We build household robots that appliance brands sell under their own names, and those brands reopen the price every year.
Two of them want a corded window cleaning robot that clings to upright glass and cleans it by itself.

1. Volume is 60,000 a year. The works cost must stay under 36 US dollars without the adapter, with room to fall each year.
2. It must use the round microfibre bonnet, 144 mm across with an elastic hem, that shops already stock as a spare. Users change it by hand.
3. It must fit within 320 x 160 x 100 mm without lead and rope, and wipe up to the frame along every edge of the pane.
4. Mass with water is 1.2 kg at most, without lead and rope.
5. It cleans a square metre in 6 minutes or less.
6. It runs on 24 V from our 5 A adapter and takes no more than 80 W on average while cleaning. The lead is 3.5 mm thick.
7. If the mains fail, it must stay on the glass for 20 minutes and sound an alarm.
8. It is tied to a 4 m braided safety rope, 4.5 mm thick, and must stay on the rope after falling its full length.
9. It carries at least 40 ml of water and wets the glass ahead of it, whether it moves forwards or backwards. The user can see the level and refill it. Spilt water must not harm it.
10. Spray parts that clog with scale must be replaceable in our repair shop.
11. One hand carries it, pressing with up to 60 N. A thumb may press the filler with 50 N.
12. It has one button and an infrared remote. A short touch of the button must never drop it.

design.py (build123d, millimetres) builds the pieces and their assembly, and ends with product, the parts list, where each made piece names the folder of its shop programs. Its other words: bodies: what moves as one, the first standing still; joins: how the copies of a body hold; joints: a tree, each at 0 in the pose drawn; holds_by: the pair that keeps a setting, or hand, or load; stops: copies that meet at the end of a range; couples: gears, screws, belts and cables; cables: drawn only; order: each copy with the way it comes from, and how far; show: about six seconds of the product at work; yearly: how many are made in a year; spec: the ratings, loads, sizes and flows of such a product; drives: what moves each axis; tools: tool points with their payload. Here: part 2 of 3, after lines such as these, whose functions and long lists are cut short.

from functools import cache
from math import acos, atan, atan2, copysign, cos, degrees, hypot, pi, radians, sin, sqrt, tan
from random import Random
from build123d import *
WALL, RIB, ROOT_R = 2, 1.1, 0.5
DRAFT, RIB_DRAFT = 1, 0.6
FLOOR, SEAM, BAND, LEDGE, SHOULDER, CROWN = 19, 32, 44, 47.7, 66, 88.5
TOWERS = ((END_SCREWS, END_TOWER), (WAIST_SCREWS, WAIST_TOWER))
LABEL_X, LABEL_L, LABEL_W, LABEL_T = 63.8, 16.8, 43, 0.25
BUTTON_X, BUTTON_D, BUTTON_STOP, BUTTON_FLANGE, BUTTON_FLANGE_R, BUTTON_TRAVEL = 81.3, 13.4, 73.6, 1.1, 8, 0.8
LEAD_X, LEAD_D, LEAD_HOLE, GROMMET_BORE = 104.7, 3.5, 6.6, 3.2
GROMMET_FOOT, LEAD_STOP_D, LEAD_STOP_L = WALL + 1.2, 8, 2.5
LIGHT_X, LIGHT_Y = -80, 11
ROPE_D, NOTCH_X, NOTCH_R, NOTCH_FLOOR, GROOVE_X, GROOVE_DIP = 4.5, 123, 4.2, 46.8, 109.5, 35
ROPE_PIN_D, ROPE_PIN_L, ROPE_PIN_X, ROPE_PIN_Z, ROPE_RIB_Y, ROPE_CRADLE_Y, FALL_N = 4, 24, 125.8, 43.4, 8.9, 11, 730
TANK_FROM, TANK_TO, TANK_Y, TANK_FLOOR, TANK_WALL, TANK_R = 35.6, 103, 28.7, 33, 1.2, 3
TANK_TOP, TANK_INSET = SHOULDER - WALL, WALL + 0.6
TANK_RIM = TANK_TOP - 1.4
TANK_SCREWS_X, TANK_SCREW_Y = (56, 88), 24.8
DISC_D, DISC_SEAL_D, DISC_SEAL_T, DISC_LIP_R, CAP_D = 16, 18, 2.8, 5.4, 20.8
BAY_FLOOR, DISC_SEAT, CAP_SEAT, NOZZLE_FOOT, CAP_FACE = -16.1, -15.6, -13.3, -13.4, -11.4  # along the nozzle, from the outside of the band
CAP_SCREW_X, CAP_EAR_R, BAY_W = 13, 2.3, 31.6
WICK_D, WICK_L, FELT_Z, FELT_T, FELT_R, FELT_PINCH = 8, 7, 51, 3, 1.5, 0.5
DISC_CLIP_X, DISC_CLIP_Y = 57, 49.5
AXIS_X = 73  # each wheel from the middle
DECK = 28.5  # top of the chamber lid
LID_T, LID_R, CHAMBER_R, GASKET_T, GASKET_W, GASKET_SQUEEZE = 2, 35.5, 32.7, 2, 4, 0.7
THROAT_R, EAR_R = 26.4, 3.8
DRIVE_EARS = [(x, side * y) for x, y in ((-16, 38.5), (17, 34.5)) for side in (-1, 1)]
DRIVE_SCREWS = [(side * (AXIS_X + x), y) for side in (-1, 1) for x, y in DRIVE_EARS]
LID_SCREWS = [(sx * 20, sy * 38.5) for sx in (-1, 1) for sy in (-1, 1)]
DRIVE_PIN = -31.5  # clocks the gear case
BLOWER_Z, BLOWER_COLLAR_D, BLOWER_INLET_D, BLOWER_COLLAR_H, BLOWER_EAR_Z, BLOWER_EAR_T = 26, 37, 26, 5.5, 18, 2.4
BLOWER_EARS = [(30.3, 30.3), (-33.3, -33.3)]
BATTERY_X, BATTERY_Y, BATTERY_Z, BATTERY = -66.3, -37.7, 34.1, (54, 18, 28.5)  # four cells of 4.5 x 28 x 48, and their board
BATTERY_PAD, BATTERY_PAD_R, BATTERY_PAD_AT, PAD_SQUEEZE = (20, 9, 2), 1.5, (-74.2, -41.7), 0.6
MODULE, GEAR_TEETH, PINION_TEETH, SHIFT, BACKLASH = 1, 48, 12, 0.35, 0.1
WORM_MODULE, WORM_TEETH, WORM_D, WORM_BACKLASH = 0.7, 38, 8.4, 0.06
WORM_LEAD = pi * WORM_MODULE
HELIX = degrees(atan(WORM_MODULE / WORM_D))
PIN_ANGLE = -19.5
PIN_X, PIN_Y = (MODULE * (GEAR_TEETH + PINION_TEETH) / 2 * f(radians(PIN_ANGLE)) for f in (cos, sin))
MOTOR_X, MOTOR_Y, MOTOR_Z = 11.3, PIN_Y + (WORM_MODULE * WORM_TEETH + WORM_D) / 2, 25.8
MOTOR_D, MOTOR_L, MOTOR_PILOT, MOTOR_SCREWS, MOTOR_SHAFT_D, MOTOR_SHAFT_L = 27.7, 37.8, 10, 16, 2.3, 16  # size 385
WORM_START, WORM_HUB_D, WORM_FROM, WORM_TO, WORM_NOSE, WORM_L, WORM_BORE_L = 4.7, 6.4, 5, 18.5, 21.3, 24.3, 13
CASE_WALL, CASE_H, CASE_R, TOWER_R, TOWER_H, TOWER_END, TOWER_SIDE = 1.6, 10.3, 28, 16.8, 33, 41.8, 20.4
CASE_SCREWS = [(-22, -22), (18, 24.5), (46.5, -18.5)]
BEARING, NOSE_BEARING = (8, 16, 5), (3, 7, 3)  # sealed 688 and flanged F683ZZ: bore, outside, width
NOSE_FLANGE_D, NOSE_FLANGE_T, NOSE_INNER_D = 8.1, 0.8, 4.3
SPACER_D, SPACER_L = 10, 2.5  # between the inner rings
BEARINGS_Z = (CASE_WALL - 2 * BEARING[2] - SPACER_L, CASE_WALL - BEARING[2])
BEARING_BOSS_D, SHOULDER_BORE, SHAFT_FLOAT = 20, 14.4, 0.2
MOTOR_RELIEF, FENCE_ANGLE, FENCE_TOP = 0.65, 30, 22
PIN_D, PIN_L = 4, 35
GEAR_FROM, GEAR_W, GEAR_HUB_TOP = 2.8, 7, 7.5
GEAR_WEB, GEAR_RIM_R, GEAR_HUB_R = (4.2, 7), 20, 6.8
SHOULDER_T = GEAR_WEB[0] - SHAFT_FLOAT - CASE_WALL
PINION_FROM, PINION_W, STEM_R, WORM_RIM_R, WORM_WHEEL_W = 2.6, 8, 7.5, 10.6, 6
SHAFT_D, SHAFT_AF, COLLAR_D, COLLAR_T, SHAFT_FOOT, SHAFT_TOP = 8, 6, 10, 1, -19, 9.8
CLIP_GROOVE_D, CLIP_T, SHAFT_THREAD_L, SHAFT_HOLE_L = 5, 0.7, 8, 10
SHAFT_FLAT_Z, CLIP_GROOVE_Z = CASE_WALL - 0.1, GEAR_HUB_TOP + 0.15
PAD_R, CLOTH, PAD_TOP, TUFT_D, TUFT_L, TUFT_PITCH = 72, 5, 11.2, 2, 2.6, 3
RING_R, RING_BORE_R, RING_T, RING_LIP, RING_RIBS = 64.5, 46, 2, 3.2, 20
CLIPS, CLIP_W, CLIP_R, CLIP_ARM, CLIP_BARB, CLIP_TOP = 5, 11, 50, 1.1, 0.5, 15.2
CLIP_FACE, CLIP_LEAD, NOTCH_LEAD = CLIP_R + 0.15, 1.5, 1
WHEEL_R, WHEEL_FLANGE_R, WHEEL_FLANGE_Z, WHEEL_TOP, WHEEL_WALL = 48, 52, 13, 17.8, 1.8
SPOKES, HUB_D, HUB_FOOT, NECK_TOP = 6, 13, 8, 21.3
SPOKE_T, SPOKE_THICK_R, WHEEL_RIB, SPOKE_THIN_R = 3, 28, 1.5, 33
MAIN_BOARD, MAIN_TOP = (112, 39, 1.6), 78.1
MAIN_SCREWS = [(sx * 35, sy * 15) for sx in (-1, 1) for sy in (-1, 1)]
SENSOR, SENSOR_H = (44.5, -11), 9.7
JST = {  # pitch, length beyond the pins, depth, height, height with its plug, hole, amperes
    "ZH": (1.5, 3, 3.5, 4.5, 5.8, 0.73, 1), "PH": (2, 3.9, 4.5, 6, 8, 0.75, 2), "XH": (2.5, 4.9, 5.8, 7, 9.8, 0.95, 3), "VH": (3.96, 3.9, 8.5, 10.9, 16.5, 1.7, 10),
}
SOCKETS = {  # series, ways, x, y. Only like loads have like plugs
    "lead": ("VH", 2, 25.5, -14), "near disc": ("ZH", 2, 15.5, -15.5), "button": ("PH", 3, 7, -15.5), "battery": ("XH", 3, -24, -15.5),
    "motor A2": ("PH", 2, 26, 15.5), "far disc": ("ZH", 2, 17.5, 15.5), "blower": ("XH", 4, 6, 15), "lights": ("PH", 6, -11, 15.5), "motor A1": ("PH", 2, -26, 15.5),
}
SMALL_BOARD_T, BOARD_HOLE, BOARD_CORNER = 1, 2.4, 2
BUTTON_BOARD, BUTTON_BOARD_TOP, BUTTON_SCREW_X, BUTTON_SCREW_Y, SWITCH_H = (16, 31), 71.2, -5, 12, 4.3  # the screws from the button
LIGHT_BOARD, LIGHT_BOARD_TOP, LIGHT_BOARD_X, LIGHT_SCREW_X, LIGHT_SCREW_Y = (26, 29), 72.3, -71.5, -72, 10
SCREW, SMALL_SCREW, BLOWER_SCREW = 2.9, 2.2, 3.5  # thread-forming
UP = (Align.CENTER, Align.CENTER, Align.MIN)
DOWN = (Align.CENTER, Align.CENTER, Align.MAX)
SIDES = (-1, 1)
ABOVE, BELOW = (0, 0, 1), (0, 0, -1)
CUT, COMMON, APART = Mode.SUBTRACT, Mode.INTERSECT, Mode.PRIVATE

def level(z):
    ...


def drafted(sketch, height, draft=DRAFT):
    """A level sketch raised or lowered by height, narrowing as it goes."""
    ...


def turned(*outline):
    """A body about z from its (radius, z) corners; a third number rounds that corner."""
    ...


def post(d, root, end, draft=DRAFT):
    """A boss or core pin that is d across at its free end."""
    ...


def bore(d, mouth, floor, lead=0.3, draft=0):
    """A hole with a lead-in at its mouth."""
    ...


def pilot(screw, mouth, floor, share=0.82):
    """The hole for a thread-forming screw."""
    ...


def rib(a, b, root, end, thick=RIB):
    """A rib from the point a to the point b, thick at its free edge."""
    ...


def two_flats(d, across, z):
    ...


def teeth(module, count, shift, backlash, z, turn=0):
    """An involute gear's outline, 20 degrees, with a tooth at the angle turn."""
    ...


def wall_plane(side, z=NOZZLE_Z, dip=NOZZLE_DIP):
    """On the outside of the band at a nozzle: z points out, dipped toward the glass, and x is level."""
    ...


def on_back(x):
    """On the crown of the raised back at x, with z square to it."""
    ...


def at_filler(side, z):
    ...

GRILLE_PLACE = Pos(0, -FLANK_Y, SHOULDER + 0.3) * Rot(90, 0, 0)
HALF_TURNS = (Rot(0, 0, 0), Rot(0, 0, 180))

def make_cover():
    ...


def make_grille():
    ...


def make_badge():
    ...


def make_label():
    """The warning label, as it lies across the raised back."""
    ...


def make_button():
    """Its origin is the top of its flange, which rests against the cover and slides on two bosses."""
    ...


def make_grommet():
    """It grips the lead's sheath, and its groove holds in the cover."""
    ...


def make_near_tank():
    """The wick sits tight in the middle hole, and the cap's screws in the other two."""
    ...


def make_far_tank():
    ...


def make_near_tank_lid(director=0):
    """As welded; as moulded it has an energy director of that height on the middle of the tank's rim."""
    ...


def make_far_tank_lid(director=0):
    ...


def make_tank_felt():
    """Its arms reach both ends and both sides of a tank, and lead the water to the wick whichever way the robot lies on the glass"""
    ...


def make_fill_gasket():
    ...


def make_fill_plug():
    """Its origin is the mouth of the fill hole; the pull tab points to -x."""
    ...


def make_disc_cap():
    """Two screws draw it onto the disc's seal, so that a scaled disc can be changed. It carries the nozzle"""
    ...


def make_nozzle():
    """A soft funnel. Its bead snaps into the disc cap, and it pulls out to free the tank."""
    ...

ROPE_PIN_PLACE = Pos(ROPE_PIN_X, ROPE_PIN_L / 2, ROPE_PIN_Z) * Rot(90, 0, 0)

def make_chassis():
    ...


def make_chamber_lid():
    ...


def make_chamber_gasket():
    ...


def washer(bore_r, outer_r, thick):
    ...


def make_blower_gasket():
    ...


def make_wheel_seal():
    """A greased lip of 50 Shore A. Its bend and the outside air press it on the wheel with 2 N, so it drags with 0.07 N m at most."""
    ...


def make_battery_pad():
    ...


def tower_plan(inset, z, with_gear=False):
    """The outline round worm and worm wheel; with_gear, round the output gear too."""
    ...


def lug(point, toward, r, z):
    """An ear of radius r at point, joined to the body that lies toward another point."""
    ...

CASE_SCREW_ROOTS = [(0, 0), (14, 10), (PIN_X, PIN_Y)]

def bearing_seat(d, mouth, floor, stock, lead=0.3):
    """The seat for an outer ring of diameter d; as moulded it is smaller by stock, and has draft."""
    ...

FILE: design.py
@cache
def make_gear_case(stock=0):
    with BuildPart() as pocket:
        add(drafted(tower_plan(CASE_WALL, CASE_H, True), CASE_WALL - CASE_H, RIB_DRAFT))
        fillet(pocket.faces().sort_by(Axis.Z)[0].edges(), ROOT_R)
    with BuildPart() as part:
        add(drafted(tower_plan(0, 0, True), CASE_H, RIB_DRAFT))
        for ear in DRIVE_EARS:
            extrude(lug(ear, (0, 0), EAR_R, 0), CASE_WALL)
        extrude(lug((DRIVE_PIN, 0), (0, 0), 2.8, 0), CASE_WALL)
        for screw, root in zip(CASE_SCREWS, CASE_SCREW_ROOTS):
            add(drafted(lug(screw, root, 2.7, 0), CASE_H, RIB_DRAFT))
        add(pocket.part, mode=CUT)
        add(post(BEARING_BOSS_D - 0.2, 0, BEARINGS_Z[0], RIB_DRAFT))
        chamfer(part.faces().sort_by(Axis.Z)[0].edges(), 0.5)
        # One seat takes both bearings; the suction pushes them against its shoulder, whose top stops the gear when the wheel is pulled
        add(post(BEARING_BOSS_D - 0.6, CASE_WALL, CASE_WALL + SHOULDER_T))
        add(bearing_seat(BEARING[1], BEARINGS_Z[0], CASE_WALL, stock), mode=CUT)
        Cylinder(SHOULDER_BORE / 2, CASE_H, align=UP, mode=CUT)
        with Locations((PIN_X, PIN_Y)):
            add(post(8, CASE_WALL, PINION_FROM - 0.1))
            add(bore(PIN_D + 0.06, PINION_FROM - 0.1, 0), mode=CUT)
        with Locations(*DRIVE_EARS):
            Cylinder(SCREW / 2 + 0.2, CASE_WALL, align=UP, mode=CUT)
        with Locations((DRIVE_PIN, 0)):
            add(bore(2.6, 0, CASE_WALL), mode=CUT)
        with Locations(*CASE_SCREWS):
            add(pilot(SMALL_SCREW, CASE_H, CASE_H - 7.5, 0.86), mode=CUT)
    return part.part


MOTOR_PLACE = Pos(MOTOR_X, MOTOR_Y, MOTOR_Z) * Rot(0, 90, 0)  # z along the shaft
NOSE_AT = WORM_START + WORM_NOSE  # the worm's bearing, from the motor's face
NOSE_SEAT, NOSE_SEAT_L = NOSE_AT + NOSE_FLANGE_T, 4
MOTOR_WALL, WORM_WHEEL_PLAY = 1.5, 0.4


def motor_side_holes(stock, reach=MOTOR_L + 5):
    """The motor's face and the trough under its can, pilot and screw holes, and the seat of the worm's bearing, along the shaft."""
    with BuildPart() as part:
        with Locations((0.2, 0)):
            Box(2 * (MOTOR_Z - CASE_H - CASE_WALL) - 0.4, 34, reach, align=DOWN)
        Cylinder(MOTOR_D / 2 + MOTOR_RELIEF, reach, align=DOWN)
        add(bore(MOTOR_PILOT + 0.1, 0, MOTOR_WALL + 1))
        with Locations(*[(0, side * MOTOR_SCREWS / 2) for side in SIDES]):
            Cylinder(1.4, MOTOR_WALL + 1, align=UP)
        add(bearing_seat(NOSE_BEARING[1], NOSE_SEAT, NOSE_SEAT + NOSE_SEAT_L, stock, 0.15))
        Cylinder(NOSE_FLANGE_D / 2 + 0.2, NOSE_SEAT, align=UP)
    return part.part


def far_side_holes():
    """The driver reaches the motor's screws through the far wall, and their heads bear on spot faces."""
    with BuildPart() as part:
        with Locations(*[(0, side * MOTOR_SCREWS / 2, MOTOR_WALL) for side in SIDES]):
            Cylinder(2.75, 60, align=UP)
    return part.part


@cache
def make_gear_lid(stock=0):
    top, roof = CASE_H + CASE_WALL, TOWER_H - 1.5
    with BuildPart() as room:
        add(drafted(tower_plan(CASE_WALL + 0.25, CASE_H - 1.5), roof - CASE_H + 1.5, RIB_DRAFT))
        with Locations((PIN_X, PIN_Y)):
            add(post(7.4, roof, WORM_WHEEL_TOP + WORM_WHEEL_PLAY), mode=CUT)
        with BuildSketch(Plane.YZ.offset(MOTOR_X + NOSE_SEAT)):  # the boss of the worm's bearing
            with BuildLine():
                Polyline((MOTOR_Y - 4.7, MOTOR_Z), (MOTOR_Y - 4.9, roof + 1), (MOTOR_Y + 4.9, roof + 1), (MOTOR_Y + 4.7, MOTOR_Z))
                ThreePointArc((MOTOR_Y + 4.7, MOTOR_Z), (MOTOR_Y, MOTOR_Z - 4.6), (MOTOR_Y - 4.7, MOTOR_Z))
            make_face()
        extrude(amount=6, dir=(1, 0, 0), mode=CUT)
    with BuildPart() as part:
        with BuildSketch(level(CASE_H)):
            add(tower_plan(0, 0, True))
            for screw, root in zip(CASE_SCREWS, CASE_SCREW_ROOTS):
                add(lug(screw, root, 2.7, 0))
            with Locations(*CASE_SCREWS):
                Circle(BOARD_HOLE / 2, mode=CUT)
        extrude(amount=CASE_WALL)
        add(drafted(tower_plan(0.1, top), TOWER_H - top, RIB_DRAFT))
        with BuildSketch(Plane.XZ.rotated((0, 0, 40)), mode=APART) as spigot:
            r = CASE_R - CASE_WALL - 0.1
            Polygon((r - 1.1, CASE_H), (r, CASE_H), (r - 0.05, CASE_H - 1), (r - 0.3, CASE_H - 1.3), (r - 1, CASE_H - 1.3), align=None)
        revolve(spigot.sketch.rotate(Axis.Z, 30), Axis.Z, 220)
        with BuildSketch(Plane.XZ.rotated((0, 0, 90 - FENCE_ANGLE / 2)), mode=APART) as fence:  # one backs the battery, one keeps the tube off the tank
            Polygon((CASE_R - 1.5, top), (CASE_R - 0.1, top), (CASE_R - 0.25, FENCE_TOP - 0.5), (CASE_R - 0.75, FENCE_TOP), (CASE_R - 1.35, FENCE_TOP), align=None)
        for turn in HALF_TURNS:
            revolve(turn * fence.sketch, Axis.Z, FENCE_ANGLE)
        add(room.part, mode=CUT)
        with Locations((PIN_X, PIN_Y)):
            add(post(7.4, TOWER_H, PIN_L + 1.4))
            # A light press holds the pin for assembly; in use it is shut in between this hole's floor and the chamber lid
            add(bore(PIN_D - 0.04, WORM_WHEEL_TOP + WORM_WHEEL_PLAY, PIN_L + 0.2), mode=CUT)
        with Locations(MOTOR_PLACE):
            add([motor_side_holes(stock), far_side_holes()], mode=CUT)
    return part.part


def gear_outline(z):
    return teeth(MODULE, GEAR_TEETH, -SHIFT, BACKLASH, z)


def make_output_gear():
    with BuildPart() as part:
        extrude(gear_outline(GEAR_FROM), GEAR_W, dir=(0, 0, 1))
        with Locations((0, 0, GEAR_FROM)):
            Cylinder(GEAR_RIM_R, GEAR_W, align=UP, mode=CUT)
        nose = CASE_WALL + 0.6
        add(turned((0, CASE_WALL), (5.3, CASE_WALL), (5.4, nose), (GEAR_HUB_R, nose), (GEAR_HUB_R, GEAR_WEB[0]), (GEAR_RIM_R, GEAR_WEB[0]),
                   (GEAR_RIM_R, GEAR_WEB[1]), (GEAR_HUB_R + 0.12, GEAR_WEB[1]), (GEAR_HUB_R, GEAR_HUB_TOP), (0, GEAR_HUB_TOP)))
        extrude(two_flats(SHAFT_D + 0.06, SHAFT_AF + 0.06, 0), SHAFT_TOP, mode=CUT)
    return part.part


WORM_WHEEL_FROM, WORM_WHEEL_TOP, WORM_WHEEL_BORE = MOTOR_Z - WORM_WHEEL_W / 2, MOTOR_Z + WORM_WHEEL_W / 2 + 0.4, PIN_D + 0.1
WORM_WHEEL_MIDDLE = (PINION_FROM + WORM_WHEEL_TOP) / 2
WORM_WHEEL_TIP = WORM_MODULE * (WORM_TEETH / 2 + 1)


def worm_wheel_blank(rim_r=WORM_WHEEL_TIP):
    """Pinion, hollow stem and dished wheel as moulded, before the bore is reamed and the worm teeth are hobbed."""
    low, high, stem = WORM_WHEEL_FROM, WORM_WHEEL_FROM + WORM_WHEEL_W, PINION_FROM + PINION_W
    hub, tube = PIN_D / 2 + 1.4, STEM_R - 1.6
    with BuildPart() as part:
        extrude(teeth(MODULE, PINION_TEETH, SHIFT, BACKLASH, PINION_FROM), PINION_W, dir=(0, 0, 1))
        add(turned((0, stem), (STEM_R, stem), (STEM_R + 0.2, low + 2, ROOT_R), (WORM_RIM_R - 0.1, low + 2, ROOT_R), (WORM_RIM_R, low), (rim_r, low),
                   (rim_r, high), (WORM_RIM_R, high), (WORM_RIM_R - 0.1, high - 2, ROOT_R), (tube + 0.25, high - 2), (tube, stem + 1.6, ROOT_R),
                   (hub + 0.25, stem + 1.6, ROOT_R), (hub, WORM_WHEEL_TOP), (0, WORM_WHEEL_TOP)))
        add([bore(WORM_WHEEL_BORE - 0.2, end, WORM_WHEEL_MIDDLE, 0.4, RIB_DRAFT) for end in (PINION_FROM, WORM_WHEEL_TOP)], mode=CUT)
    return part.part


@cache
def make_worm_wheel():
    twist = degrees(WORM_WHEEL_W / 2 * tan(radians(HELIX)) / (WORM_MODULE * WORM_TEETH / 2))
    with BuildPart() as part:
        loft([teeth(WORM_MODULE, WORM_TEETH, 0, WORM_BACKLASH, MOTOR_Z + side * WORM_WHEEL_W / 2, side * twist) for side in SIDES], ruled=True)
        Cylinder(WORM_RIM_R + 0.4, 2 * TOWER_H, mode=CUT)
        add(worm_wheel_blank(WORM_RIM_R + 0.8))
        Cylinder(WORM_WHEEL_BORE / 2, TOWER_H, align=UP, mode=CUT)
    return part.part


WORM_TIP_R, WORM_ROOT_R = WORM_D / 2 + WORM_MODULE, WORM_D / 2 - 1.25 * WORM_MODULE
WORM_GAP_ROOT = WORM_LEAD / 2 + WORM_BACKLASH - 2.5 * WORM_MODULE * tan(radians(20))  # width of the groove at its root
WORM_NECK_D = 4.2


@cache
def make_worm():
    """One start, right-handed; a groove crosses +x at z = 0."""
    flank = (WORM_TIP_R + 0.1 - WORM_ROOT_R) * tan(radians(20))
    with BuildPart() as turn:
        with BuildSketch(Plane.XZ):
            Polygon((WORM_ROOT_R, -WORM_GAP_ROOT / 2), (WORM_TIP_R + 0.1, -WORM_GAP_ROOT / 2 - flank), (WORM_TIP_R + 0.1, WORM_GAP_ROOT / 2 + flank),
                    (WORM_ROOT_R, WORM_GAP_ROOT / 2), align=None)
        with BuildLine():
            Helix(WORM_LEAD, WORM_LEAD, WORM_ROOT_R)
        sweep(is_frenet=True)
    hub, nose = WORM_HUB_D / 2, NOSE_BEARING[0] / 2
    with BuildPart() as part:
        add(turned((0, 0), (hub - 0.3, 0), (hub, 0.3), (hub, WORM_FROM), (WORM_TIP_R, WORM_FROM), (WORM_TIP_R, WORM_TO), (WORM_NECK_D / 2, WORM_TO),
                   (WORM_NECK_D / 2, WORM_NOSE), (nose, WORM_NOSE), (nose, WORM_L - 0.3), (nose - 0.3, WORM_L), (0, WORM_L)))
        for k in range(int(WORM_FROM / WORM_LEAD) - 1, int(WORM_TO / WORM_LEAD) + 1):
            with Locations((0, 0, k * WORM_LEAD)):
                add(turn.part, mode=CUT)
        r = MOTOR_SHAFT_D / 2 - 0.01
        add(turned((0, 0), (r + 0.3, 0), (r, 0.3), (r, WORM_BORE_L), (0, WORM_BORE_L + 0.65)), mode=CUT)
    return part.part


def make_output_shaft():
    r, collar, groove = SHAFT_D / 2, BEARINGS_Z[0], CLIP_GROOVE_Z
    with BuildPart() as part:
        add(turned((0, SHAFT_FOOT), (r - 0.4, SHAFT_FOOT), (r, SHAFT_FOOT + 0.4), (r, collar - COLLAR_T), (COLLAR_D / 2, collar - COLLAR_T),
                   (COLLAR_D / 2, collar), (r, collar), (r, groove), (CLIP_GROOVE_D / 2, groove), (CLIP_GROOVE_D / 2, groove + CLIP_T + 0.05),
                   (r, groove + CLIP_T + 0.05), (r, SHAFT_TOP - 0.4), (r - 0.4, SHAFT_TOP), (0, SHAFT_TOP)))
        for low, high in ((SHAFT_FOOT, collar - COLLAR_T), (SHAFT_FLAT_Z, SHAFT_TOP)):
            with Locations(*[(0, side * (SHAFT_AF / 2 + 1), low) for side in SIDES]):
                Box(COLLAR_D, 2, high - low, align=UP, mode=CUT)
        with Locations((0, 0, SHAFT_FOOT)):  # M3
            add(turned((0, 0), (1.5, 0), (1.5, SHAFT_THREAD_L), (1.25, SHAFT_THREAD_L), (1.25, SHAFT_HOLE_L), (0, SHAFT_HOLE_L + 0.75)), mode=CUT)
    return part.part


# Wheel, ring and pad

@cache
def make_wheel():
    foot, under, neck = CLOTH + RING_T, WHEEL_TOP - WHEEL_WALL, THROAT_R - 0.5
    flange, half = WHEEL_FLANGE_Z, CLIP_W / 2 + 0.2
    with BuildPart() as notch:
        with BuildSketch(Plane.YZ.offset(CLIP_R)):
            side = [(half + NOTCH_LEAD + 0.5, flange - 2), (half, flange - 1.5 + NOTCH_LEAD), (half, flange + 0.5)]
            Polygon(*side, *[(-y, z) for y, z in side[::-1]], align=None)
        extrude(amount=4, dir=(1, 0, 0))
    with BuildPart() as part:
        add(turned((WHEEL_R - 1.65, foot), (WHEEL_R - 0.6, foot), (WHEEL_R - 0.08, foot + 0.7), (WHEEL_R, flange - 1.5, 0.3),
                   (WHEEL_FLANGE_R, flange - 1.5), (WHEEL_FLANGE_R, flange), (WHEEL_R, flange, ROOT_R), (WHEEL_R - 0.07, WHEEL_TOP - 0.8),
                   (WHEEL_R - 0.9, WHEEL_TOP), (neck, WHEEL_TOP, ROOT_R), (neck - 0.06, NECK_TOP - 0.4), (neck - 0.4, NECK_TOP), (neck - 1.6, NECK_TOP),
                   (neck - 1.7, under), (WHEEL_R - WHEEL_WALL, under, ROOT_R)))
        with PolarLocations(0, CLIPS):  # the ring's clips stand in these notches and take the torque
            add(notch.part, mode=CUT)
        hub_top = DECK + BEARINGS_Z[0] - COLLAR_T - 0.1
        add(turned((0, HUB_FOOT), (HUB_D / 2 - 0.15, HUB_FOOT), (HUB_D / 2, under), (HUB_D / 2, hub_top), (0, hub_top)))
        with BuildSketch(level(under), mode=APART) as spoke:  # thick across the air way, where it carries the torque alone; thin under the seal's track, against sink
            side = [(HUB_D / 2 - 1, SPOKE_T / 2), (SPOKE_THICK_R, SPOKE_T / 2), (SPOKE_THIN_R, WHEEL_RIB / 2), (WHEEL_R - 1, WHEEL_RIB / 2)]
            Polygon(*side, *[(x, -y) for x, y in side[::-1]], align=None)
        with PolarLocations(0, SPOKES):
            add(drafted(spoke.sketch, HUB_FOOT + 0.5 - under, RIB_DRAFT))
        extrude(two_flats(SHAFT_D + 0.08, SHAFT_AF + 0.08, DECK + SHAFT_FOOT), 10, mode=CUT)
        chamfer(part.faces().filter_by(Plane.XY).filter_by(lambda f: abs(f.center().Z - hub_top) < 0.01)[0].inner_wires()[0].edges(), 0.3)
        Cylinder(1.7, hub_top, align=UP, mode=CUT)
    return part.part


@cache
def make_pad_ring():
    top, face = CLOTH + RING_T, CLIP_FACE
    tip, tip_z = CLIP_R - CLIP_BARB, WHEEL_FLANGE_Z + CLIP_BARB
    with BuildPart() as clip:  # its 45 degree ramp draws the ring against the wheel's skirt, and lets go when the ring is peeled off
        with BuildSketch(Plane.XZ):
            Polygon((face, top), (face + CLIP_ARM + 0.1, top), (face + CLIP_ARM - 0.05, CLIP_TOP), (face + 0.15, CLIP_TOP),
                    (tip, tip_z + 0.2), (tip, tip_z), (CLIP_R + 0.08, WHEEL_FLANGE_Z - 0.08), align=None)
        extrude(amount=CLIP_W / 2, both=True)
        with BuildSketch(Plane.YZ.offset(WHEEL_R)):  # its corners lead it into the notch
            side = [(CLIP_W / 2 - 0.01, top), (CLIP_W / 2 - 0.1, CLIP_TOP - CLIP_LEAD), (CLIP_W / 2 - 0.2 - CLIP_LEAD, CLIP_TOP + 0.1)]
            Polygon(*side, *[(-y, z) for y, z in side[::-1]], align=None)
        extrude(amount=6, dir=(1, 0, 0), mode=COMMON)
    with BuildPart() as collar:  # its mouth finds the wheel's skirt before the clips meet the flange
        add(turned((WHEEL_R + 0.1, top), (WHEEL_R + 1.7, top), (WHEEL_R + 1.6, WHEEL_FLANGE_Z - 1.6), (WHEEL_R + 0.95, WHEEL_FLANGE_Z - 1.6),
                   (WHEEL_R + 0.15, WHEEL_FLANGE_Z - 3)))
        with BuildSketch(level(CLIP_TOP), mode=APART) as gaps:
            with PolarLocations(WHEEL_R, CLIPS):
                Rectangle(6, CLIP_W + 3)
        add(drafted(gaps.sketch, -CLIP_TOP), mode=CUT)
    with BuildPart() as part:
        add(turned((RING_BORE_R, CLOTH), (RING_R - 0.6, CLOTH), (RING_R, CLOTH + 0.6), (RING_R, top), (RING_R - 0.1, CLOTH + RING_LIP - 0.4),
                   (RING_R - 0.5, CLOTH + RING_LIP), (RING_R - 1.4, CLOTH + RING_LIP), (RING_R - 1.5, top, ROOT_R), (RING_BORE_R, top)))
        with PolarLocations(0, RING_RIBS):
            add(rib((53.5, 0), (RING_R - 1, 0), top, CLOTH + RING_LIP - 0.2))
        add(collar.part)
        with PolarLocations(0, CLIPS):
            add(clip.part)
    return part.part


def make_pad():
    """A microfibre bonnet with an elastic hem, the spare that is sold for all two-disc robots."""
    r, hem, chance = PAD_R - TUFT_L + 0.2, CLOTH + RING_LIP, Random(1)
    backing = [(r, 0), (r + 0.1, 3.2), (r - 1, 6), (r - 3, 8.3), (r - 5.6, 9.9), (r - 8.5, 10.8), (r - 11.5, PAD_TOP), (r - 14.5, PAD_TOP - 0.1)]
    tufts = []
    for row, (a, b) in enumerate(zip(backing, backing[1:])):
        middle, run = (Vector(a) + Vector(b)) / 2, Vector(b) - Vector(a)
        rise, count = 0.85 * (degrees(atan2(run.Y, run.X)) - 90), round(2 * pi * middle.X / TUFT_PITCH) - row % 2 * 3
        for n in range(count):
            lean = Rot(0, 90 - rise + chance.uniform(-8, 8), 0) * Rot(chance.uniform(-10, 10), 0, 0)
            tufts.append(Rot(0, 0, (n + 0.5) * 360 / count) * Pos(middle.X, 0, middle.Y) * lean * Pos(0, 0, chance.uniform(-2.2, -1)))
    with BuildPart() as part:
        add(turned((0, 0), *backing, (backing[-1][0], hem), (RING_R, hem), (RING_R, CLOTH), (0, CLOTH)))
        with Locations(*tufts):
            add(Solid.make_cylinder(TUFT_D / 2, TUFT_L + 0.9), clean=False)
    return part.part


# Boards: bare, with the part side up

def on_main_board(x, y):
    """A point of the product in the main board's own coordinates."""
    return x, -y


def socket_pins(ways, pitch, x=0, y=0):
    return [(x + (k - (ways - 1) / 2) * pitch, y) for k in range(ways)]


def socket_holes(name):
    series, ways, x, y = SOCKETS[name]
    return socket_pins(ways, JST[series][0], x, y)


def board(length, width, thick, holes):
    """holes: (x, y, diameter)."""
    with BuildPart() as part:
        with BuildSketch():
            RectangleRounded(length, width, BOARD_CORNER)
            for x, y, d in holes:
                with Locations((x, y)):
                    Circle(d / 2, mode=CUT)
        extrude(amount=thick)
    return part.part


LEG_HOLE, LED_PITCH = 0.9, 2.54
BUTTON_WIRES = socket_pins(2, 2, 4.5, -10)
LIGHT_WIRES = [(9.5, y) for y, _ in socket_pins(6, 2)]
LED_LEGS = [(LIGHT_X - LIGHT_BOARD_X, side * LIGHT_Y + y) for side in SIDES for y, _ in socket_pins(2, LED_PITCH)]


def make_main_board():
    pins = [(*on_main_board(*pin), JST[series][5]) for name, (series, *_) in SOCKETS.items() for pin in socket_holes(name)]
    return board(*MAIN_BOARD, [(*on_main_board(*screw), BOARD_HOLE) for screw in MAIN_SCREWS] + pins)


def make_button_board():
    screws = [(BUTTON_SCREW_X, side * BUTTON_SCREW_Y, BOARD_HOLE) for side in SIDES]
    return board(*BUTTON_BOARD, SMALL_BOARD_T, screws + [(*at, LEG_HOLE) for at in BUTTON_WIRES])


def make_light_board():
    screws = [(LIGHT_SCREW_X - LIGHT_BOARD_X, side * LIGHT_SCREW_Y, BOARD_HOLE) for side in SIDES]
    return board(*LIGHT_BOARD, SMALL_BOARD_T, screws + [(*at, LEG_HOLE) for at in LIGHT_WIRES + LED_LEGS])


# Bought parts

def pan_screw(d, length, head_d, head_h, pointed=True):
    tip = ((0.1 * d, -length), (d / 2, -length + 0.8 * d)) if pointed else ((0.38 * d, -length), (d / 2, -length + 0.12 * d))
    with BuildPart() as part:
        add(turned((0, -length), *tip, (d / 2, 0), (head_d / 2, 0), (head_d / 2, 0.55 * head_h), (0.32 * head_d, head_h), (0, head_h)))
        with Locations(*[Pos(0, 0, head_h) * Rot(0, 0, turn) for turn in (0, 90)]):
            Box(0.5 * head_d, 0.2 * d, 0.6 * head_h, align=DOWN, mode=CUT)
    return part.part


def bearing_rings(size, inner_d):
    bore_d, outer_d, width = size
    r = outer_d / 2
    outer = turned((inner_d / 2 + 0.2, 0), (r - 0.2, 0), (r, 0.3), (r, width - 0.3), (r - 0.2, width), (inner_d / 2 + 0.2, width))
    return washer(bore_d / 2, inner_d / 2, width), outer


def make_flanged_ring():
    """The outer ring of the worm's bearing. Its flange takes the worm's thrust one way, and the motor's ball bearing the other."""
    r, flange, inside, width = NOSE_BEARING[1] / 2, NOSE_FLANGE_D / 2, NOSE_INNER_D / 2 + 0.2, NOSE_BEARING[2]
    return turned((inside, 0), (flange, 0), (flange, NOSE_FLANGE_T), (r, NOSE_FLANGE_T), (r, width - 0.2), (r - 0.2, width), (inside, width))


def dowel(d, length):
    r = d / 2
    return turned((0, 0), (r - 0.4, 0), (r, 0.4), (r, length - 0.4), (r - 0.4, length), (0, length))


def make_e_clip():
    with BuildPart() as part:
        with BuildSketch():
            Circle(5.5)
            Circle(CLIP_GROOVE_D / 2, mode=CUT)
            Rectangle(8, 0.82 * CLIP_GROOVE_D, align=(Align.MIN, Align.CENTER), mode=CUT)
        extrude(amount=CLIP_T)
    return part.part


def make_o_ring():
    with BuildPart() as part:
        Torus(BEARING_BOSS_D / 2 + 0.75, 0.75)
    return part.part


MOTOR_TAGS = [(0, side * 9.5, -MOTOR_L - 3) for side in SIDES]


def make_motor():
    """Can, magnets, end cap and tags; the shaft is z, the face z = 0."""
    r, hole = MOTOR_D / 2, MOTOR_SHAFT_D / 2 + 0.03
    with BuildPart() as part:
        add(turned((hole, 2.4), (MOTOR_PILOT / 2 - 0.4, 2.4), (MOTOR_PILOT / 2, 2), (MOTOR_PILOT / 2, 0), (r - 0.8, 0), (r, -0.8), (r, -MOTOR_L),
                   (5, -MOTOR_L), (4.6, -MOTOR_L - 2.4), (hole, -MOTOR_L - 2.4), (hole, -MOTOR_L + 2), (r - 1, -MOTOR_L + 2), (r - 1, -27), (9, -27),
                   (9, -4), (hole, -4)))
        with Locations(*[(0, side * MOTOR_SCREWS / 2) for side in SIDES]):
            Cylinder(1.25, 3.5, align=DOWN, mode=CUT)
        with Locations(*MOTOR_TAGS):
            Box(2.8, 0.5, 3, align=UP)
    return part.part


def make_motor_rotor():
    r = MOTOR_SHAFT_D / 2
    return turned((0, MOTOR_SHAFT_L), (r - 0.2, MOTOR_SHAFT_L), (r, MOTOR_SHAFT_L - 0.2), (r, -4.05), (3, -4.05), (7, -7), (8.6, -7), (8.6, -25), (7, -25),
                  (3, -29), (3, -MOTOR_L + 2.05), (r, -MOTOR_L + 2.05), (r, -MOTOR_L - 2), (0, -MOTOR_L - 2))


BLOWER_PLUG = Pos(-3.5, 24.5, 33) * Rot(0, 0, 10)


def make_blower():
    """Volute, stator and driver board; the inlet face is z = 0."""
    def scroll(inset, low, high):
        with BuildPart() as part:
            with Locations((-0.3, -0.8, low)):
                Cylinder(39.8 - inset, high - low, align=UP)
            fillet(part.edges().filter_by(GeomType.CIRCLE), 6 - inset)
        return part.part

    def duct(inset):
        """It leaves the scroll on a tangent, and flares to the outlet."""
        throat = Plane((-30, -2, 16), x_dir=(1, 0, 0), z_dir=(0, 1, 0))
        mouth = Plane((-34.8, 31, 22.2), x_dir=(0.835, 0.55, 0), z_dir=(-0.55, 0.835, 0))
        with BuildPart() as part:
            with BuildSketch(throat):
                RectangleRounded(18 - 2 * inset, 17 - 2 * inset, 5 - inset)
            with BuildSketch(mouth.offset(inset / 10)):
                RectangleRounded(28 - 2 * inset, 23 - 2 * inset, 5 - inset)
            loft(ruled=True)
        return part.part

    with BuildPart() as part:
        add([scroll(0, BLOWER_COLLAR_H, 26), duct(0)])
        add(turned((0, 0), (BLOWER_COLLAR_D / 2, 0), (BLOWER_COLLAR_D / 2, 10), (25, 25), (23, 29), (0, 29)))
        for ear in BLOWER_EARS:
            extrude(lug(ear, (0, 0), 4.6, BLOWER_EAR_Z), BLOWER_EAR_T)
        with Locations(*BLOWER_EARS):
            Cylinder(2.1, 30, align=UP, mode=CUT)
        add([scroll(1.5, BLOWER_COLLAR_H + 1.5, 24.5), duct(1.5)], mode=CUT)
        Cylinder(BLOWER_INLET_D / 2, 10, align=UP, mode=CUT)
        add(turned((1.53, 19), (4, 19), (4, 20), (10, 20), (10, 23.5), (4, 23.5), (4, 36), (0, 36), (0, 35), (1.53, 35)))  # stator on its closed bearing tube
        Cylinder(1.53, 35, align=UP, mode=CUT)
        with Locations(Pos(0, 4, 29) * Rot(0, 0, 10)):
            Box(36, 38, 1.2, align=UP)
        with Locations(BLOWER_PLUG):
            Box(11.9, 8, 5.6, align=(Align.CENTER, Align.MAX, Align.CENTER))
    return part.part


def make_impeller():
    """A closed wheel with nine slanted blades, its magnet ring and its shaft."""
    with BuildPart() as part:
        add(turned((0, 15), (4, 16.5), (13, 17.5), (30, 17.5), (30, 18.7), (13, 18.7), (13, 24), (10.5, 24), (10.5, 18.95), (1.5, 18.95), (1.5, 34.5), (0, 34.5)))
        add(turned((13.2, 7.6), (14.2, 7.6), (17, 10), (30, 12), (30, 13), (16.5, 11), (13.2, 8.6)))
        with BuildSketch(level(12), mode=APART) as blades:
            with PolarLocations(23, 9):
                Rectangle(17, 1, rotation=-55)
        extrude(blades.sketch, 6)
        extrude(blades.sketch, -0.9)
    return part.part


def make_battery():
    with BuildPart() as part:
        Box(*BATTERY, align=UP)
        fillet(part.edges().filter_by(Axis.X), 2)
    return part.part


def make_mist_disc():
    """Stainless mesh with its ceramic ring, in the middle of its seal."""
    z = DISC_SEAT + 0.9
    return turned((0, z), (DISC_D / 2, z), (DISC_D / 2, z + 0.8), (4, z + 0.8), (4, z + 0.2), (0, z + 0.2))


def make_wick():
    """It lies on the back of the mesh, and its other end in the tank's felt."""
    z = DISC_SEAT + 0.9
    return turned((0, z), (WICK_D / 2, z), (WICK_D / 2, z - WICK_L), (0, z - WICK_L))


def make_disc_seal():
    low, r, lip = DISC_SEAT, DISC_SEAL_D / 2, DISC_LIP_R
    return turned((lip, low), (r, low), (r, low + DISC_SEAL_T), (lip, low + DISC_SEAL_T), (lip, low + 1.7), (DISC_D / 2, low + 1.7),
                  (DISC_D / 2, low + 0.9), (lip, low + 0.9))

def make_switch():
    with BuildPart() as part:
        Box(6.2, 6.2, 2.6, align=UP)
        add(turned((0, 0.5), (2.2, 0.5), (2.2, 2), (1.55, 2), (1.55, 2.6), (0, 2.6)), mode=CUT)
    return part.part


def make_switch_plunger():
    return turned((0, 0.5 + BUTTON_TRAVEL), (2.15, 0.5 + BUTTON_TRAVEL), (2.15, 2), (1.5, 2), (1.5, SWITCH_H), (0, SWITCH_H))


def make_led():
    with BuildPart() as part:
        Cylinder(1.5, 5.2, align=UP)
        fillet(part.edges().sort_by(Axis.Z)[-1], 1.3)
        Cylinder(1.9, 1, align=UP)
        with Locations(*[(0, y) for y, _ in socket_pins(2, LED_PITCH)]):
            Box(0.5, 0.5, 2, align=DOWN)
    return part.part


def make_pressure_sensor():
    with BuildPart() as part:
        Box(7.5, 7.5, 4.2, align=UP)
        add(turned((0.5, 4.2), (1.7, 4.2), (1.6, SENSOR_H), (0.5, SENSOR_H)))
    return part.part


def plug_body(series, ways, grow=0):
    """A keyed JST housing, from the floor of its socket."""
    pitch, beyond, depth, _, mated, *_ = JST[series]
    with BuildPart() as part:
        with Locations((0, 0, 1.5)):
            Box((ways - 1) * pitch + beyond - 1.1 + 2 * grow, depth - 1.3 + 2 * grow, mated - 1.5, align=UP)
        with Locations((0, depth / 2 - 0.35, 1.5)):
            Box(1.2 + 2 * grow, 0.8, mated - 1.5, align=UP)
    return part.part


def make_socket(series, ways):
    pitch, beyond, depth, height, *_ = JST[series]
    with BuildPart() as part:
        Box((ways - 1) * pitch + beyond, depth, height, align=UP)
        add(plug_body(series, ways, -0.01), mode=CUT)
        with Locations(*socket_pins(ways, pitch)):
            Box(0.5, 0.5, 3.2, align=DOWN)
    return part.part


def make_lead_stop():
    """Crimped on the sheath under the grommet. Its flange is wider than the cover's hole, so no pull reaches the plug."""
    r = GROMMET_BORE / 2
    return turned((r, 0), (LEAD_STOP_D / 2, 0), (LEAD_STOP_D / 2, -0.4), (r + 0.4, -0.4), (r + 0.4, -LEAD_STOP_L), (r, -LEAD_STOP_L))


def make_knot():
    with BuildPart() as part:
        with Locations(Pos(-1.6, 0, -1) * Rot(0, 78, 0), Pos(1.9, 0, 0.2) * Rot(14, 96, 0)):
            Torus(3.4, ROPE_D / 2)
    return part.part


# Where things stand

WHEELS = ("A1", "A2")
DRIVES = [Pos(side * AXIS_X, 0, DECK) * Rot(0, 0, 90 - 90 * side) for side in SIDES]
GEAR_TURN, PINION_TURN = PIN_ANGLE + 360 / GEAR_TEETH, PIN_ANGLE + 180 / PINION_TEETH  # teeth in mesh
MESH_AT = PIN_X - MOTOR_X - WORM_START - WORM_MODULE * WORM_TEETH / 2 * radians((PINION_TURN - 90) % (360 / WORM_TEETH))
WORM_TURN = 270 - 360 * MESH_AT / WORM_LEAD
SHAFTS = [drive * Rot(0, 0, GEAR_TURN) for drive in DRIVES]
HUBS = [shaft * Pos(0, 0, -DECK) for shaft in SHAFTS]
MOTORS = [drive * MOTOR_PLACE for drive in DRIVES]
NOZZLES = [wall_plane(side).location for side in SIDES]
FLIP = Rot(180, 0, 0)
MAIN_PLACE = Pos(0, 0, MAIN_TOP) * FLIP
MAIN_FACE = MAIN_TOP - MAIN_BOARD[2]
BOARD_SCREWS = [(*at, MAIN_FACE) for at in MAIN_SCREWS]
BOARD_SCREWS += [(BUTTON_X + BUTTON_SCREW_X, side * BUTTON_SCREW_Y, BUTTON_BOARD_TOP - SMALL_BOARD_T) for side in SIDES]
BOARD_SCREWS += [(LIGHT_SCREW_X, side * LIGHT_SCREW_Y, LIGHT_BOARD_TOP - SMALL_BOARD_T) for side in SIDES]
KNOT = (138, 0, 44.8)
CONNECTORS = {kind: SOCKETS[name][:2] for kind, name in (
    ("Power", "lead"), ("Two-way", "motor A1"), ("Disc", "near disc"), ("Button", "button"), ("Battery", "battery"), ("Blower", "blower"), ("Light", "lights"))}


def socket_places(kind):
    return [Pos(x, y, MAIN_FACE) * FLIP for series, ways, x, y in SOCKETS.values() if (series, ways) == CONNECTORS[kind]]


if __name__ == "__main__":
    screw, small_screw = pan_screw(SCREW, 9.5, 5.5, 2.4), pan_screw(SMALL_SCREW, 6.5, 4.2, 1.8)
    blower_screw, wheel_screw, motor_screw = pan_screw(BLOWER_SCREW, 9.5, 6.6, 2.9), pan_screw(3, 8, 5.6, 2.4, False), pan_screw(2.5, 4, 5, 2.1, False)
    inner_ring, outer_ring = bearing_rings(BEARING, 10.6)
    nose_inner_ring, nose_outer_ring = washer(NOSE_BEARING[0] / 2, NOSE_INNER_D / 2, NOSE_BEARING[2]), make_flanged_ring()
    shaft, gear, clip, pin, o_ring = make_output_shaft(), make_output_gear(), make_e_clip(), dowel(PIN_D, PIN_L), make_o_ring()
    motor, rotor, pad, wheel_seal, battery_pad = make_motor(), make_motor_rotor(), make_pad(), make_wheel_seal(), make_battery_pad()
    grille, nozzle, cap, disc = make_grille(), make_nozzle(), make_disc_cap(), make_mist_disc()
    disc_seal, fill_plug, led = make_disc_seal(), make_fill_plug(), make_led()
    felt, wick, fill_gasket, spacer = make_tank_felt(), make_wick(), make_fill_gasket(), washer(SHAFT_D / 2 + 0.05, SPACER_D / 2, SPACER_L)
    assembly = Compound(children=[
        Location() * make_chassis(),  # Chassis-1
        Pos(0, 0, DECK - LID_T - GASKET_T) * make_chamber_gasket(),  # Chamber gasket-1
        Location() * make_chamber_lid(),  # Chamber lid-1
        *[Pos(*at, DECK + CASE_WALL) * screw for at in LID_SCREWS],  # Lid screw
        Pos(0, 0, DECK) * make_blower_gasket(),  # Blower gasket-1
        Pos(0, 0, BLOWER_Z) * make_blower(),  # Blower-1
        Pos(0, 0, BLOWER_Z) * make_impeller(),  # Impeller-1
        *[Pos(*at, BLOWER_Z + BLOWER_EAR_Z + BLOWER_EAR_T) * blower_screw for at in BLOWER_EARS],  # Blower screw
        Pos(BATTERY_X, BATTERY_Y, BATTERY_Z) * make_battery(),  # Battery-1
        *[Pos(*BATTERY_PAD_AT, z) * battery_pad for z in (BATTERY_Z - BATTERY_PAD[2], BATTERY_Z + BATTERY[2])],  # Battery pad
        *[drive * Pos(0, 0, 0.75 - LID_T) * o_ring for drive in DRIVES],  # Case seal
        *[drive * make_gear_case() for drive in DRIVES],  # Gear case
        *[drive * Pos(0, 0, z) * outer_ring for drive in DRIVES for z in BEARINGS_Z],  # Bearing outer ring
        *[drive * Pos(0, 0, z) * inner_ring for drive in DRIVES for z in BEARINGS_Z],  # Bearing inner ring
        *[drive * Pos(0, 0, BEARINGS_Z[1] - SPACER_L) * spacer for drive in DRIVES],  # Bearing spacer
        *[place * shaft for place in SHAFTS],  # Output shaft
        *[place * gear for place in SHAFTS],  # Output gear
        *[place * Pos(0, 0, CLIP_GROOVE_Z + 0.02) * clip for place in SHAFTS],  # E-clip
        *[drive * Pos(PIN_X, PIN_Y, 0.2) * pin for drive in DRIVES],  # Gear pin
        *[drive * Pos(PIN_X, PIN_Y) * Rot(0, 0, PINION_TURN) * make_worm_wheel() for drive in DRIVES],  # Worm wheel
        *[drive * make_gear_lid() for drive in DRIVES],  # Gear lid
        *[place * motor for place in MOTORS],  # Motor
        *[place * rotor for place in MOTORS],  # Motor rotor
        *[place * Pos(0, 0, WORM_START) * Rot(0, 0, WORM_TURN) * make_worm() for place in MOTORS],  # Worm
        *[place * Pos(0, 0, NOSE_AT) * nose_outer_ring for place in MOTORS],  # Worm bearing outer ring
        *[place * Pos(0, 0, NOSE_AT) * nose_inner_ring for place in MOTORS],  # Worm bearing inner ring
        *[place * Pos(0, side * MOTOR_SCREWS / 2, MOTOR_WALL) * motor_screw for place in MOTORS for side in SIDES],  # Motor screw
        *[drive * Pos(*at, CASE_H + CASE_WALL) * small_screw for drive in DRIVES for at in CASE_SCREWS],  # Case screw
        *[Pos(*at, DECK + CASE_WALL) * screw for at in DRIVE_SCREWS],  # Drive screw
        *[Pos(side * AXIS_X, 0) * wheel_seal for side in SIDES],  # Wheel seal
        *[hub * make_wheel() for hub in HUBS],  # Wheel
        *[hub * Pos(0, 0, HUB_FOOT) * FLIP * wheel_screw for hub in HUBS],  # Wheel screw
        *[hub * make_pad_ring() for hub in HUBS],  # Pad ring
        *[hub * pad for hub in HUBS],  # Pad
        Location() * make_cover(),  # Cover-1
        *[Pos(*at, top - WALL) * FLIP * screw for places, top in TOWERS for at in places],  # Cover screw
        *[turn * GRILLE_PLACE * grille for turn in HALF_TURNS],  # Grille
        Location() * make_badge(),  # Badge-1
        on_back(LABEL_X) * make_label(),  # Label-1
        on_back(LEAD_X) * make_grommet(),  # Lead grommet-1
        on_back(LEAD_X) * Pos(0, 0, -GROMMET_FOOT) * make_lead_stop(),  # Lead stop-1
        ROPE_PIN_PLACE * dowel(ROPE_PIN_D, ROPE_PIN_L),  # Rope pin-1
        Pos(KNOT) * make_knot(),  # Rope knot-1
        Location() * make_near_tank(),  # Near tank-1
        Location() * make_far_tank(),  # Far tank-1
        Location() * make_near_tank_lid(),  # Near tank lid-1
        Location() * make_far_tank_lid(),  # Far tank lid-1
        *[Pos(x, side * TANK_SCREW_Y, TANK_RIM) * FLIP * small_screw for side in SIDES for x in TANK_SCREWS_X],  # Tank screw
        *[at_filler(side, TANK_TOP) * fill_gasket for side in SIDES],  # Fill gasket
        *[place * felt for place in (Pos(0, 0, FELT_Z), Pos(0, 0, FELT_Z + FELT_T) * FLIP)],  # Tank felt
        *[place * wick for place in NOZZLES],  # Wick
        *[place * disc for place in NOZZLES],  # Mist disc
        *[place * disc_seal for place in NOZZLES],  # Disc seal
        *[place * cap for place in NOZZLES],  # Disc cap
        *[place * Pos(side * CAP_SCREW_X, 0, CAP_FACE) * small_screw for place in NOZZLES for side in SIDES],  # Cap screw
        *[place * nozzle for place in NOZZLES],  # Nozzle
        *[at_filler(side, SHOULDER) * fill_plug for side in SIDES],  # Fill plug
        MAIN_PLACE * make_main_board(),  # Main board-1
        Pos(*SENSOR, MAIN_FACE) * FLIP * make_pressure_sensor(),  # Pressure sensor-1
        *[place * make_socket(*CONNECTORS["Power"]) for place in socket_places("Power")],  # Power socket
        *[place * make_socket(*CONNECTORS["Two-way"]) for place in socket_places("Two-way")],  # Two-way socket
        *[place * make_socket(*CONNECTORS["Disc"]) for place in socket_places("Disc")],  # Disc socket
        *[place * make_socket(*CONNECTORS["Button"]) for place in socket_places("Button")],  # Button socket
        *[place * make_socket(*CONNECTORS["Battery"]) for place in socket_places("Battery")],  # Battery socket
        *[place * make_socket(*CONNECTORS["Blower"]) for place in socket_places("Blower")],  # Blower socket
        *[place * make_socket(*CONNECTORS["Light"]) for place in socket_places("Light")],  # Light socket
        *[place * plug_body(*CONNECTORS["Power"]) for place in socket_places("Power")],  # Power plug
        *[place * plug_body(*CONNECTORS["Two-way"]) for place in socket_places("Two-way")],  # Two-way plug
        *[place * plug_body(*CONNECTORS["Disc"]) for place in socket_places("Disc")],  # Disc plug
        *[place * plug_body(*CONNECTORS["Button"]) for place in socket_places("Button")],  # Button plug
        *[place * plug_body(*CONNECTORS["Battery"]) for place in socket_places("Battery")],  # Battery plug
        *[place * plug_body(*CONNECTORS["Blower"]) for place in socket_places("Blower")],  # Blower plug
        *[place * plug_body(*CONNECTORS["Light"]) for place in socket_places("Light")],  # Light plug
        Pos(BUTTON_X, 0, BUTTON_STOP) * make_button(),  # Button-1
        Pos(BUTTON_X, 0, BUTTON_BOARD_TOP - SMALL_BOARD_T) * make_button_board(),  # Button board-1
        Pos(BUTTON_X, 0, BUTTON_BOARD_TOP) * make_switch(),  # Switch-1
        Pos(BUTTON_X, 0, BUTTON_BOARD_TOP) * make_switch_plunger(),  # Switch plunger-1
        Pos(LIGHT_BOARD_X, 0, LIGHT_BOARD_TOP - SMALL_BOARD_T) * make_light_board(),  # Light board-1
        Pos(LIGHT_X, -LIGHT_Y, LIGHT_BOARD_TOP) * led,  # Blue light-1
        Pos(LIGHT_X, LIGHT_Y, LIGHT_BOARD_TOP) * led,  # Status light-1
        *[Pos(at) * FLIP * small_screw for at in BOARD_SCREWS],  # Board screw
    ])


def made(folder, material, finish, **more):
    return {"folder": folder, "material": material, "finish": finish, **more}


def bought(name, material, finish, grams, **more):
    return {"bought": name, "material": material, "finish": finish, "grams": grams, **more}


def copies(piece, *numbers):
    return [f"{piece}-{n}" for n in numbers]


def spot(place, point=(0, 0, 0)):
    return [round(v, 3) for v in (place * Pos(point)).position]


def way(place, direction):
    return [round(v, 4) for v in (place * Pos(direction)).position - place.position]


def put(what, side=None, travel=30):
    step = {"put": [what] if isinstance(what, str) else what}
    return step if side is None else {**step, "from": list(side), "travel": travel}


def all_copies(steps):
    return [copy for step in steps for copy in (all_copies(step["steps"]) if "steps" in step else step["put"]) if not copy.startswith("@")]


def cable(d, finish, *points):
    """points: a place, or a place and a heading."""
    return {"d": d, "finish": finish, "through": [["body", list(p[:3]), *([list(p[3:])] if p[3:] else [])] for p in points]}


def harness(socket, d, colours, starts, *route, lay=1):
    """A wire from each start, side by side along the route, into its way of a plug on the main board; a lay of -1 turns the row over."""
    wires = []
    for k, (colour, start, pin) in enumerate(zip(colours.split(), starts, socket_holes(socket))):
        aside = lay * (k - (len(starts) - 1) / 2) * d
        across = [Vector(p[4], -p[3], 0).normalized() if p[3] or p[4] else Vector(1, 0, 0) for p in route]
        along = [(*spot(Pos(p[:3]), out * aside), *p[3:]) for p, out in zip(route, across)]
        wires.append(cable(d, f"{colour} plastic", start, *along, (*pin, MAIN_FACE - JST[SOCKETS[socket][0]][4], *ABOVE)))
    return wires


WHITE, DARK, BLACK, SMOKE = "#e9e8e3 plastic", "#2c2f33 plastic", "#121316 plastic", "#77756f plastic"
MOTOR = "brushed DC motor RS-385 with a front ball bearing and no flux ring, 24 V 12 W, 7600 rpm and 15 mN m at 0.7 A"
BLOWER = "brushless DC fan motor with suction impeller and volute, 12 to 24 V 45 W, 3.3 kPa at 18000 rpm, with driver and speed pulse"
MIST_DISC = "piezo mesh mist disc 16 mm, 110 kHz 1.5 W, in its silicone ring"
SWITCH = "long-travel tactile switch 6.2 x 6.2 x 4.3 with soft actuator, 0.8 travel, 4 N, 32 V 50 mA"
SOCKET_COPIES, PLUG_COPIES = ([f"{kind} {half}-{n + 1}" for kind in CONNECTORS for n in range(len(socket_places(kind)))] for half in ("socket", "plug"))
CHASSIS_PLUGS = [*copies("Two-way plug", 1, 2), "Battery plug-1", "Blower plug-1"]
TANKS, WATER_KG = (("Near", 1), ("Far", 2)), 0.045


def drive_steps(n):
    drive, shaft, lower, upper = DRIVES[n - 1], SHAFTS[n - 1], 2 * n - 1, 2 * n
    out, inward = way(drive, (1, 0, 0)), way(drive, (-1, 0, 0))
    return [
        {"group": f"armature {n}", "steps": [put([f"Motor-{n}", f"Motor rotor-{n}"]), put(f"Worm-{n}", out, 20)]},
        {"group": f"gear lid {n}", "steps": [
            put(f"Gear lid-{n}"), put(f"Gear pin-{n}", BELOW, 30), put([f"Worm bearing outer ring-{n}", f"Worm bearing inner ring-{n}"], inward, 45),
            put(f"@armature {n}", inward, 45), put(copies("Motor screw", lower, upper), out, 45),
            {**put(f"Worm wheel-{n}", BELOW, 32), "lead": pi * WORM_MODULE * WORM_TEETH / tan(radians(HELIX)), "at": spot(drive, (PIN_X, PIN_Y, MOTOR_Z))}]},
        {"group": f"drive {n}", "steps": [
            put(f"Gear case-{n}"), put([f"Bearing outer ring-{upper}", f"Bearing inner ring-{upper}"], BELOW, 20), put(f"Bearing spacer-{n}", BELOW, 20),
            put([f"Bearing outer ring-{lower}", f"Bearing inner ring-{lower}"], BELOW, 10),
            # A tube backs the upper inner ring, so the shaft's press goes through the spacer and not through the balls
            put(f"Output shaft-{n}", BELOW), put(f"Output gear-{n}", ABOVE, 15),
            {"put": [f"E-clip-{n}"], "path": [way(shaft, (-10, 0, 0)), [0, 0, 10]]},
            put(f"@gear lid {n}", ABOVE, 35), put(copies("Case screw", *range(3 * n - 2, 3 * n + 1)), ABOVE, 40)]},
    ]


def tank_steps(name, n):
    out = way(NOZZLES[n - 1], ABOVE)
    return [{"group": f"tank {n}", "steps": [
        put(f"{name} tank-1"), put(f"Tank felt-{n}", ABOVE, 20), put(f"{name} tank lid-1", ABOVE, 15), put(f"Fill gasket-{n}", ABOVE, 10), put(f"Wick-{n}", out, 25),
        put([f"Disc seal-{n}", f"Mist disc-{n}"], out, 25), put(f"Disc cap-{n}", out, 25), put(copies("Cap screw", 2 * n - 1, 2 * n), out, 25)]}]


def coil(x, y, r, start, quarters, z_from, z_to):
    """A lead's slack, laid round an upright axis from the angle start; negative quarters run clockwise."""
    turn, rise = copysign(1, quarters), (z_to - z_from) / abs(quarters)
    angles = [radians(start + turn * 90 * k) for k in range(abs(quarters) + 1)]
    return [(x + r * cos(a), y + r * sin(a), z_from + k * rise, -turn * sin(a), turn * cos(a), rise / (r * pi / 2)) for k, a in enumerate(angles)]


def motor_leads(side, socket):
    """From the tags, with their slack over the blower."""
    tags = [(*spot(MOTORS[side > 0], tag), -side, 0, 0) for tag in MOTOR_TAGS]
    return harness(socket, 1.3, "red black", tags, (side * 31, side * 3 - 5, 61, -side, -0.5 - side * 0.4, 1),
                   *coil(side * 16, 0, 9, 270, -6 * side, 66, 59))


def disc_leads(side, socket):
    """Out of the notch in the cap, through the clip under the tank and up beside the blower."""
    place = NOZZLES[side > 0]
    tags = [(*spot(place, (0.55 * pole, -DISC_SEAL_D / 2, DISC_SEAT + 1.3)), *way(place, (0, -1, 0))) for pole in SIDES]
    return harness(socket, 0.9, "red black", tags, (80.5, side * 44, 35.5, -0.4, side * 0.5, -1),
                   *[(x, side * DISC_CLIP_Y, TANK_FLOOR - 1.5, -1, 0, 0) for x in (70, DISC_CLIP_X)],
                   (40, side * 48, 31, -1, -side * 0.1, 0), (31.5, side * 42, 41, *ABOVE),
                   (30.5, side * 35, 56, -0.1, -side, 0.6), (22, side * 23, 62, -0.8, -side, 0.2))


def board_tails(x, top, holes):
    return [(x + u, v, top - SMALL_BOARD_T, *BELOW) for u, v in holes]


GROMMET, BLOWER_SOCKET = on_back(LEAD_X), Pos(0, 0, BLOWER_Z) * BLOWER_PLUG
BLOWER_PINS = socket_pins(4, 2)[::-1]  # 1 speed, 2 PWM, 3 ground, 4 supply; pin 4 lies toward the outlet
GROMMET_END = (*spot(GROMMET, (0, 0, -GROMMET_FOOT - LEAD_STOP_L)), *way(GROMMET, BELOW))

ORDER = [
    *drive_steps(1), *drive_steps(2), *tank_steps(*TANKS[0]), *tank_steps(*TANKS[1]),
    {"group": "main board", "steps": [put("Main board-1"), put(SOCKET_COPIES + ["Pressure sensor-1"], BELOW, 15)]},
    {"group": "button board", "steps": [put("Button board-1"), put(["Switch-1", "Switch plunger-1"], ABOVE, 10)]},
    {"group": "light board", "steps": [put("Light board-1"), put(["Blue light-1", "Status light-1"], ABOVE, 10)]},
    *[{"group": f"pad {n}", "steps": [put(f"Pad ring-{n}"), {"put": [f"Pad-{n}"], "in_place": "opened"}]} for n in (1, 2)],
    {"group": "chamber lid", "steps": [put("Chamber lid-1"), put("Chamber gasket-1", BELOW, 10), put(["Blower gasket-1", *copies("Case seal", 1, 2)], ABOVE)]},
    {"group": "battery", "steps": [put("Battery-1"), put("Battery pad-1", BELOW, 10), put("Battery pad-2", ABOVE, 10)]},
    put("Chassis-1"), put("@chamber lid", ABOVE), put(copies("Lid screw", 1, 2, 3, 4), ABOVE),
    put(["@drive 1", "@drive 2"], ABOVE, 50), put(copies("Drive screw", *range(1, 9)), ABOVE, 50),
    put(["Blower-1", "Impeller-1"], ABOVE, 60), put(copies("Blower screw", 1, 2), ABOVE, 40), put("@battery", ABOVE, 50), put("Rope pin-1", ABOVE),
    {"group": "cover", "steps": [
        put("Cover-1"), put("Lead grommet-1", way(GROMMET, ABOVE), 20), put("Lead stop-1", way(GROMMET, BELOW), 50),
        put("Button-1", BELOW, 60), put(["@button board", "@light board", "@main board"], BELOW, 60),
        put(copies("Board screw", *range(1, 9)), BELOW, 60),
        put(["@tank 1", "@tank 2"], BELOW, 60), put(copies("Tank screw", 1, 2, 3, 4), BELOW, 60),
        *[put(f"Nozzle-{n}", way(place, ABOVE), 25) for n, place in enumerate(NOZZLES, 1)],
        *[put(f"Grille-{n}", way(turn * GRILLE_PLACE, ABOVE), 50) for n, turn in enumerate(HALF_TURNS, 1)],
        put([plug for plug in PLUG_COPIES if plug not in CHASSIS_PLUGS], BELOW, 60),
        # A fixture now holds the cover over the finished chassis, 60 degrees open on its near edge, for the tube and the last four plugs
        put(CHASSIS_PLUGS, BELOW, 60)]},
    put("@cover", ABOVE, 60), put(copies("Cover screw", *range(1, 7)), BELOW, 50),
    put(copies("Wheel seal", 1, 2), BELOW, 20), put(copies("Wheel", 1, 2), BELOW, 20), put(copies("Wheel screw", 1, 2), BELOW, 20),
    put(["@pad 1", "@pad 2"], BELOW, 20),
    put(copies("Fill plug", 1, 2) + ["Badge-1", "Label-1"], ABOVE, 30), {"put": ["Rope knot-1"], "in_place": "tied"},
]
MOVING = {
    **{f"wheel {a}": [f"{piece}-{n}" for piece in ("Wheel", "Wheel screw", "Pad ring", "Pad", "Output shaft", "Output gear", "E-clip", "Bearing spacer")]
       + copies("Bearing inner ring", 2 * n - 1, 2 * n)
       for n, a in enumerate(WHEELS, 1)},
    **{f"worm wheel {a}": [f"Worm wheel-{n}"] for n, a in enumerate(WHEELS, 1)},
    **{f"rotor {a}": [f"Motor rotor-{n}", f"Worm-{n}", f"Worm bearing inner ring-{n}"] for n, a in enumerate(WHEELS, 1)},
    "impeller": ["Impeller-1"],
    "button": ["Button-1", "Switch plunger-1"],
}

product = {
    "name": "AERIUM DEWIS window cleaning robot",
    "yearly": 60000,
    "pieces": {
        "Cover": made("cover", "ABS", WHITE),
        "Chassis": made("chassis", "ABS", DARK),
        "Chamber lid": made("chamber_lid", "ABS", DARK),
        "Chamber gasket": made("chamber_gasket", "foam", "black foam"),
        "Blower gasket": made("blower_gasket", "foam", "black foam"),
        "Battery pad": made("battery_pad", "foam", "black foam"),
        "Gear case": made("gear_case", "PA6-GF30", "#55585c plastic"),
        "Gear lid": made("gear_lid", "PA6-GF30", "#55585c plastic"),
        "Output shaft": made("output_shaft", "stainless steel 303", "stainless steel"),
        "Output gear": made("output_gear", "sintered steel", "steel"),
        "Worm wheel": made("worm_wheel", "acetal (POM)", "white plastic"),
        "Worm": made("worm", "brass C360", "brass"),
        "Wheel seal": made("wheel_seal", "rubber NBR", "black rubber"),
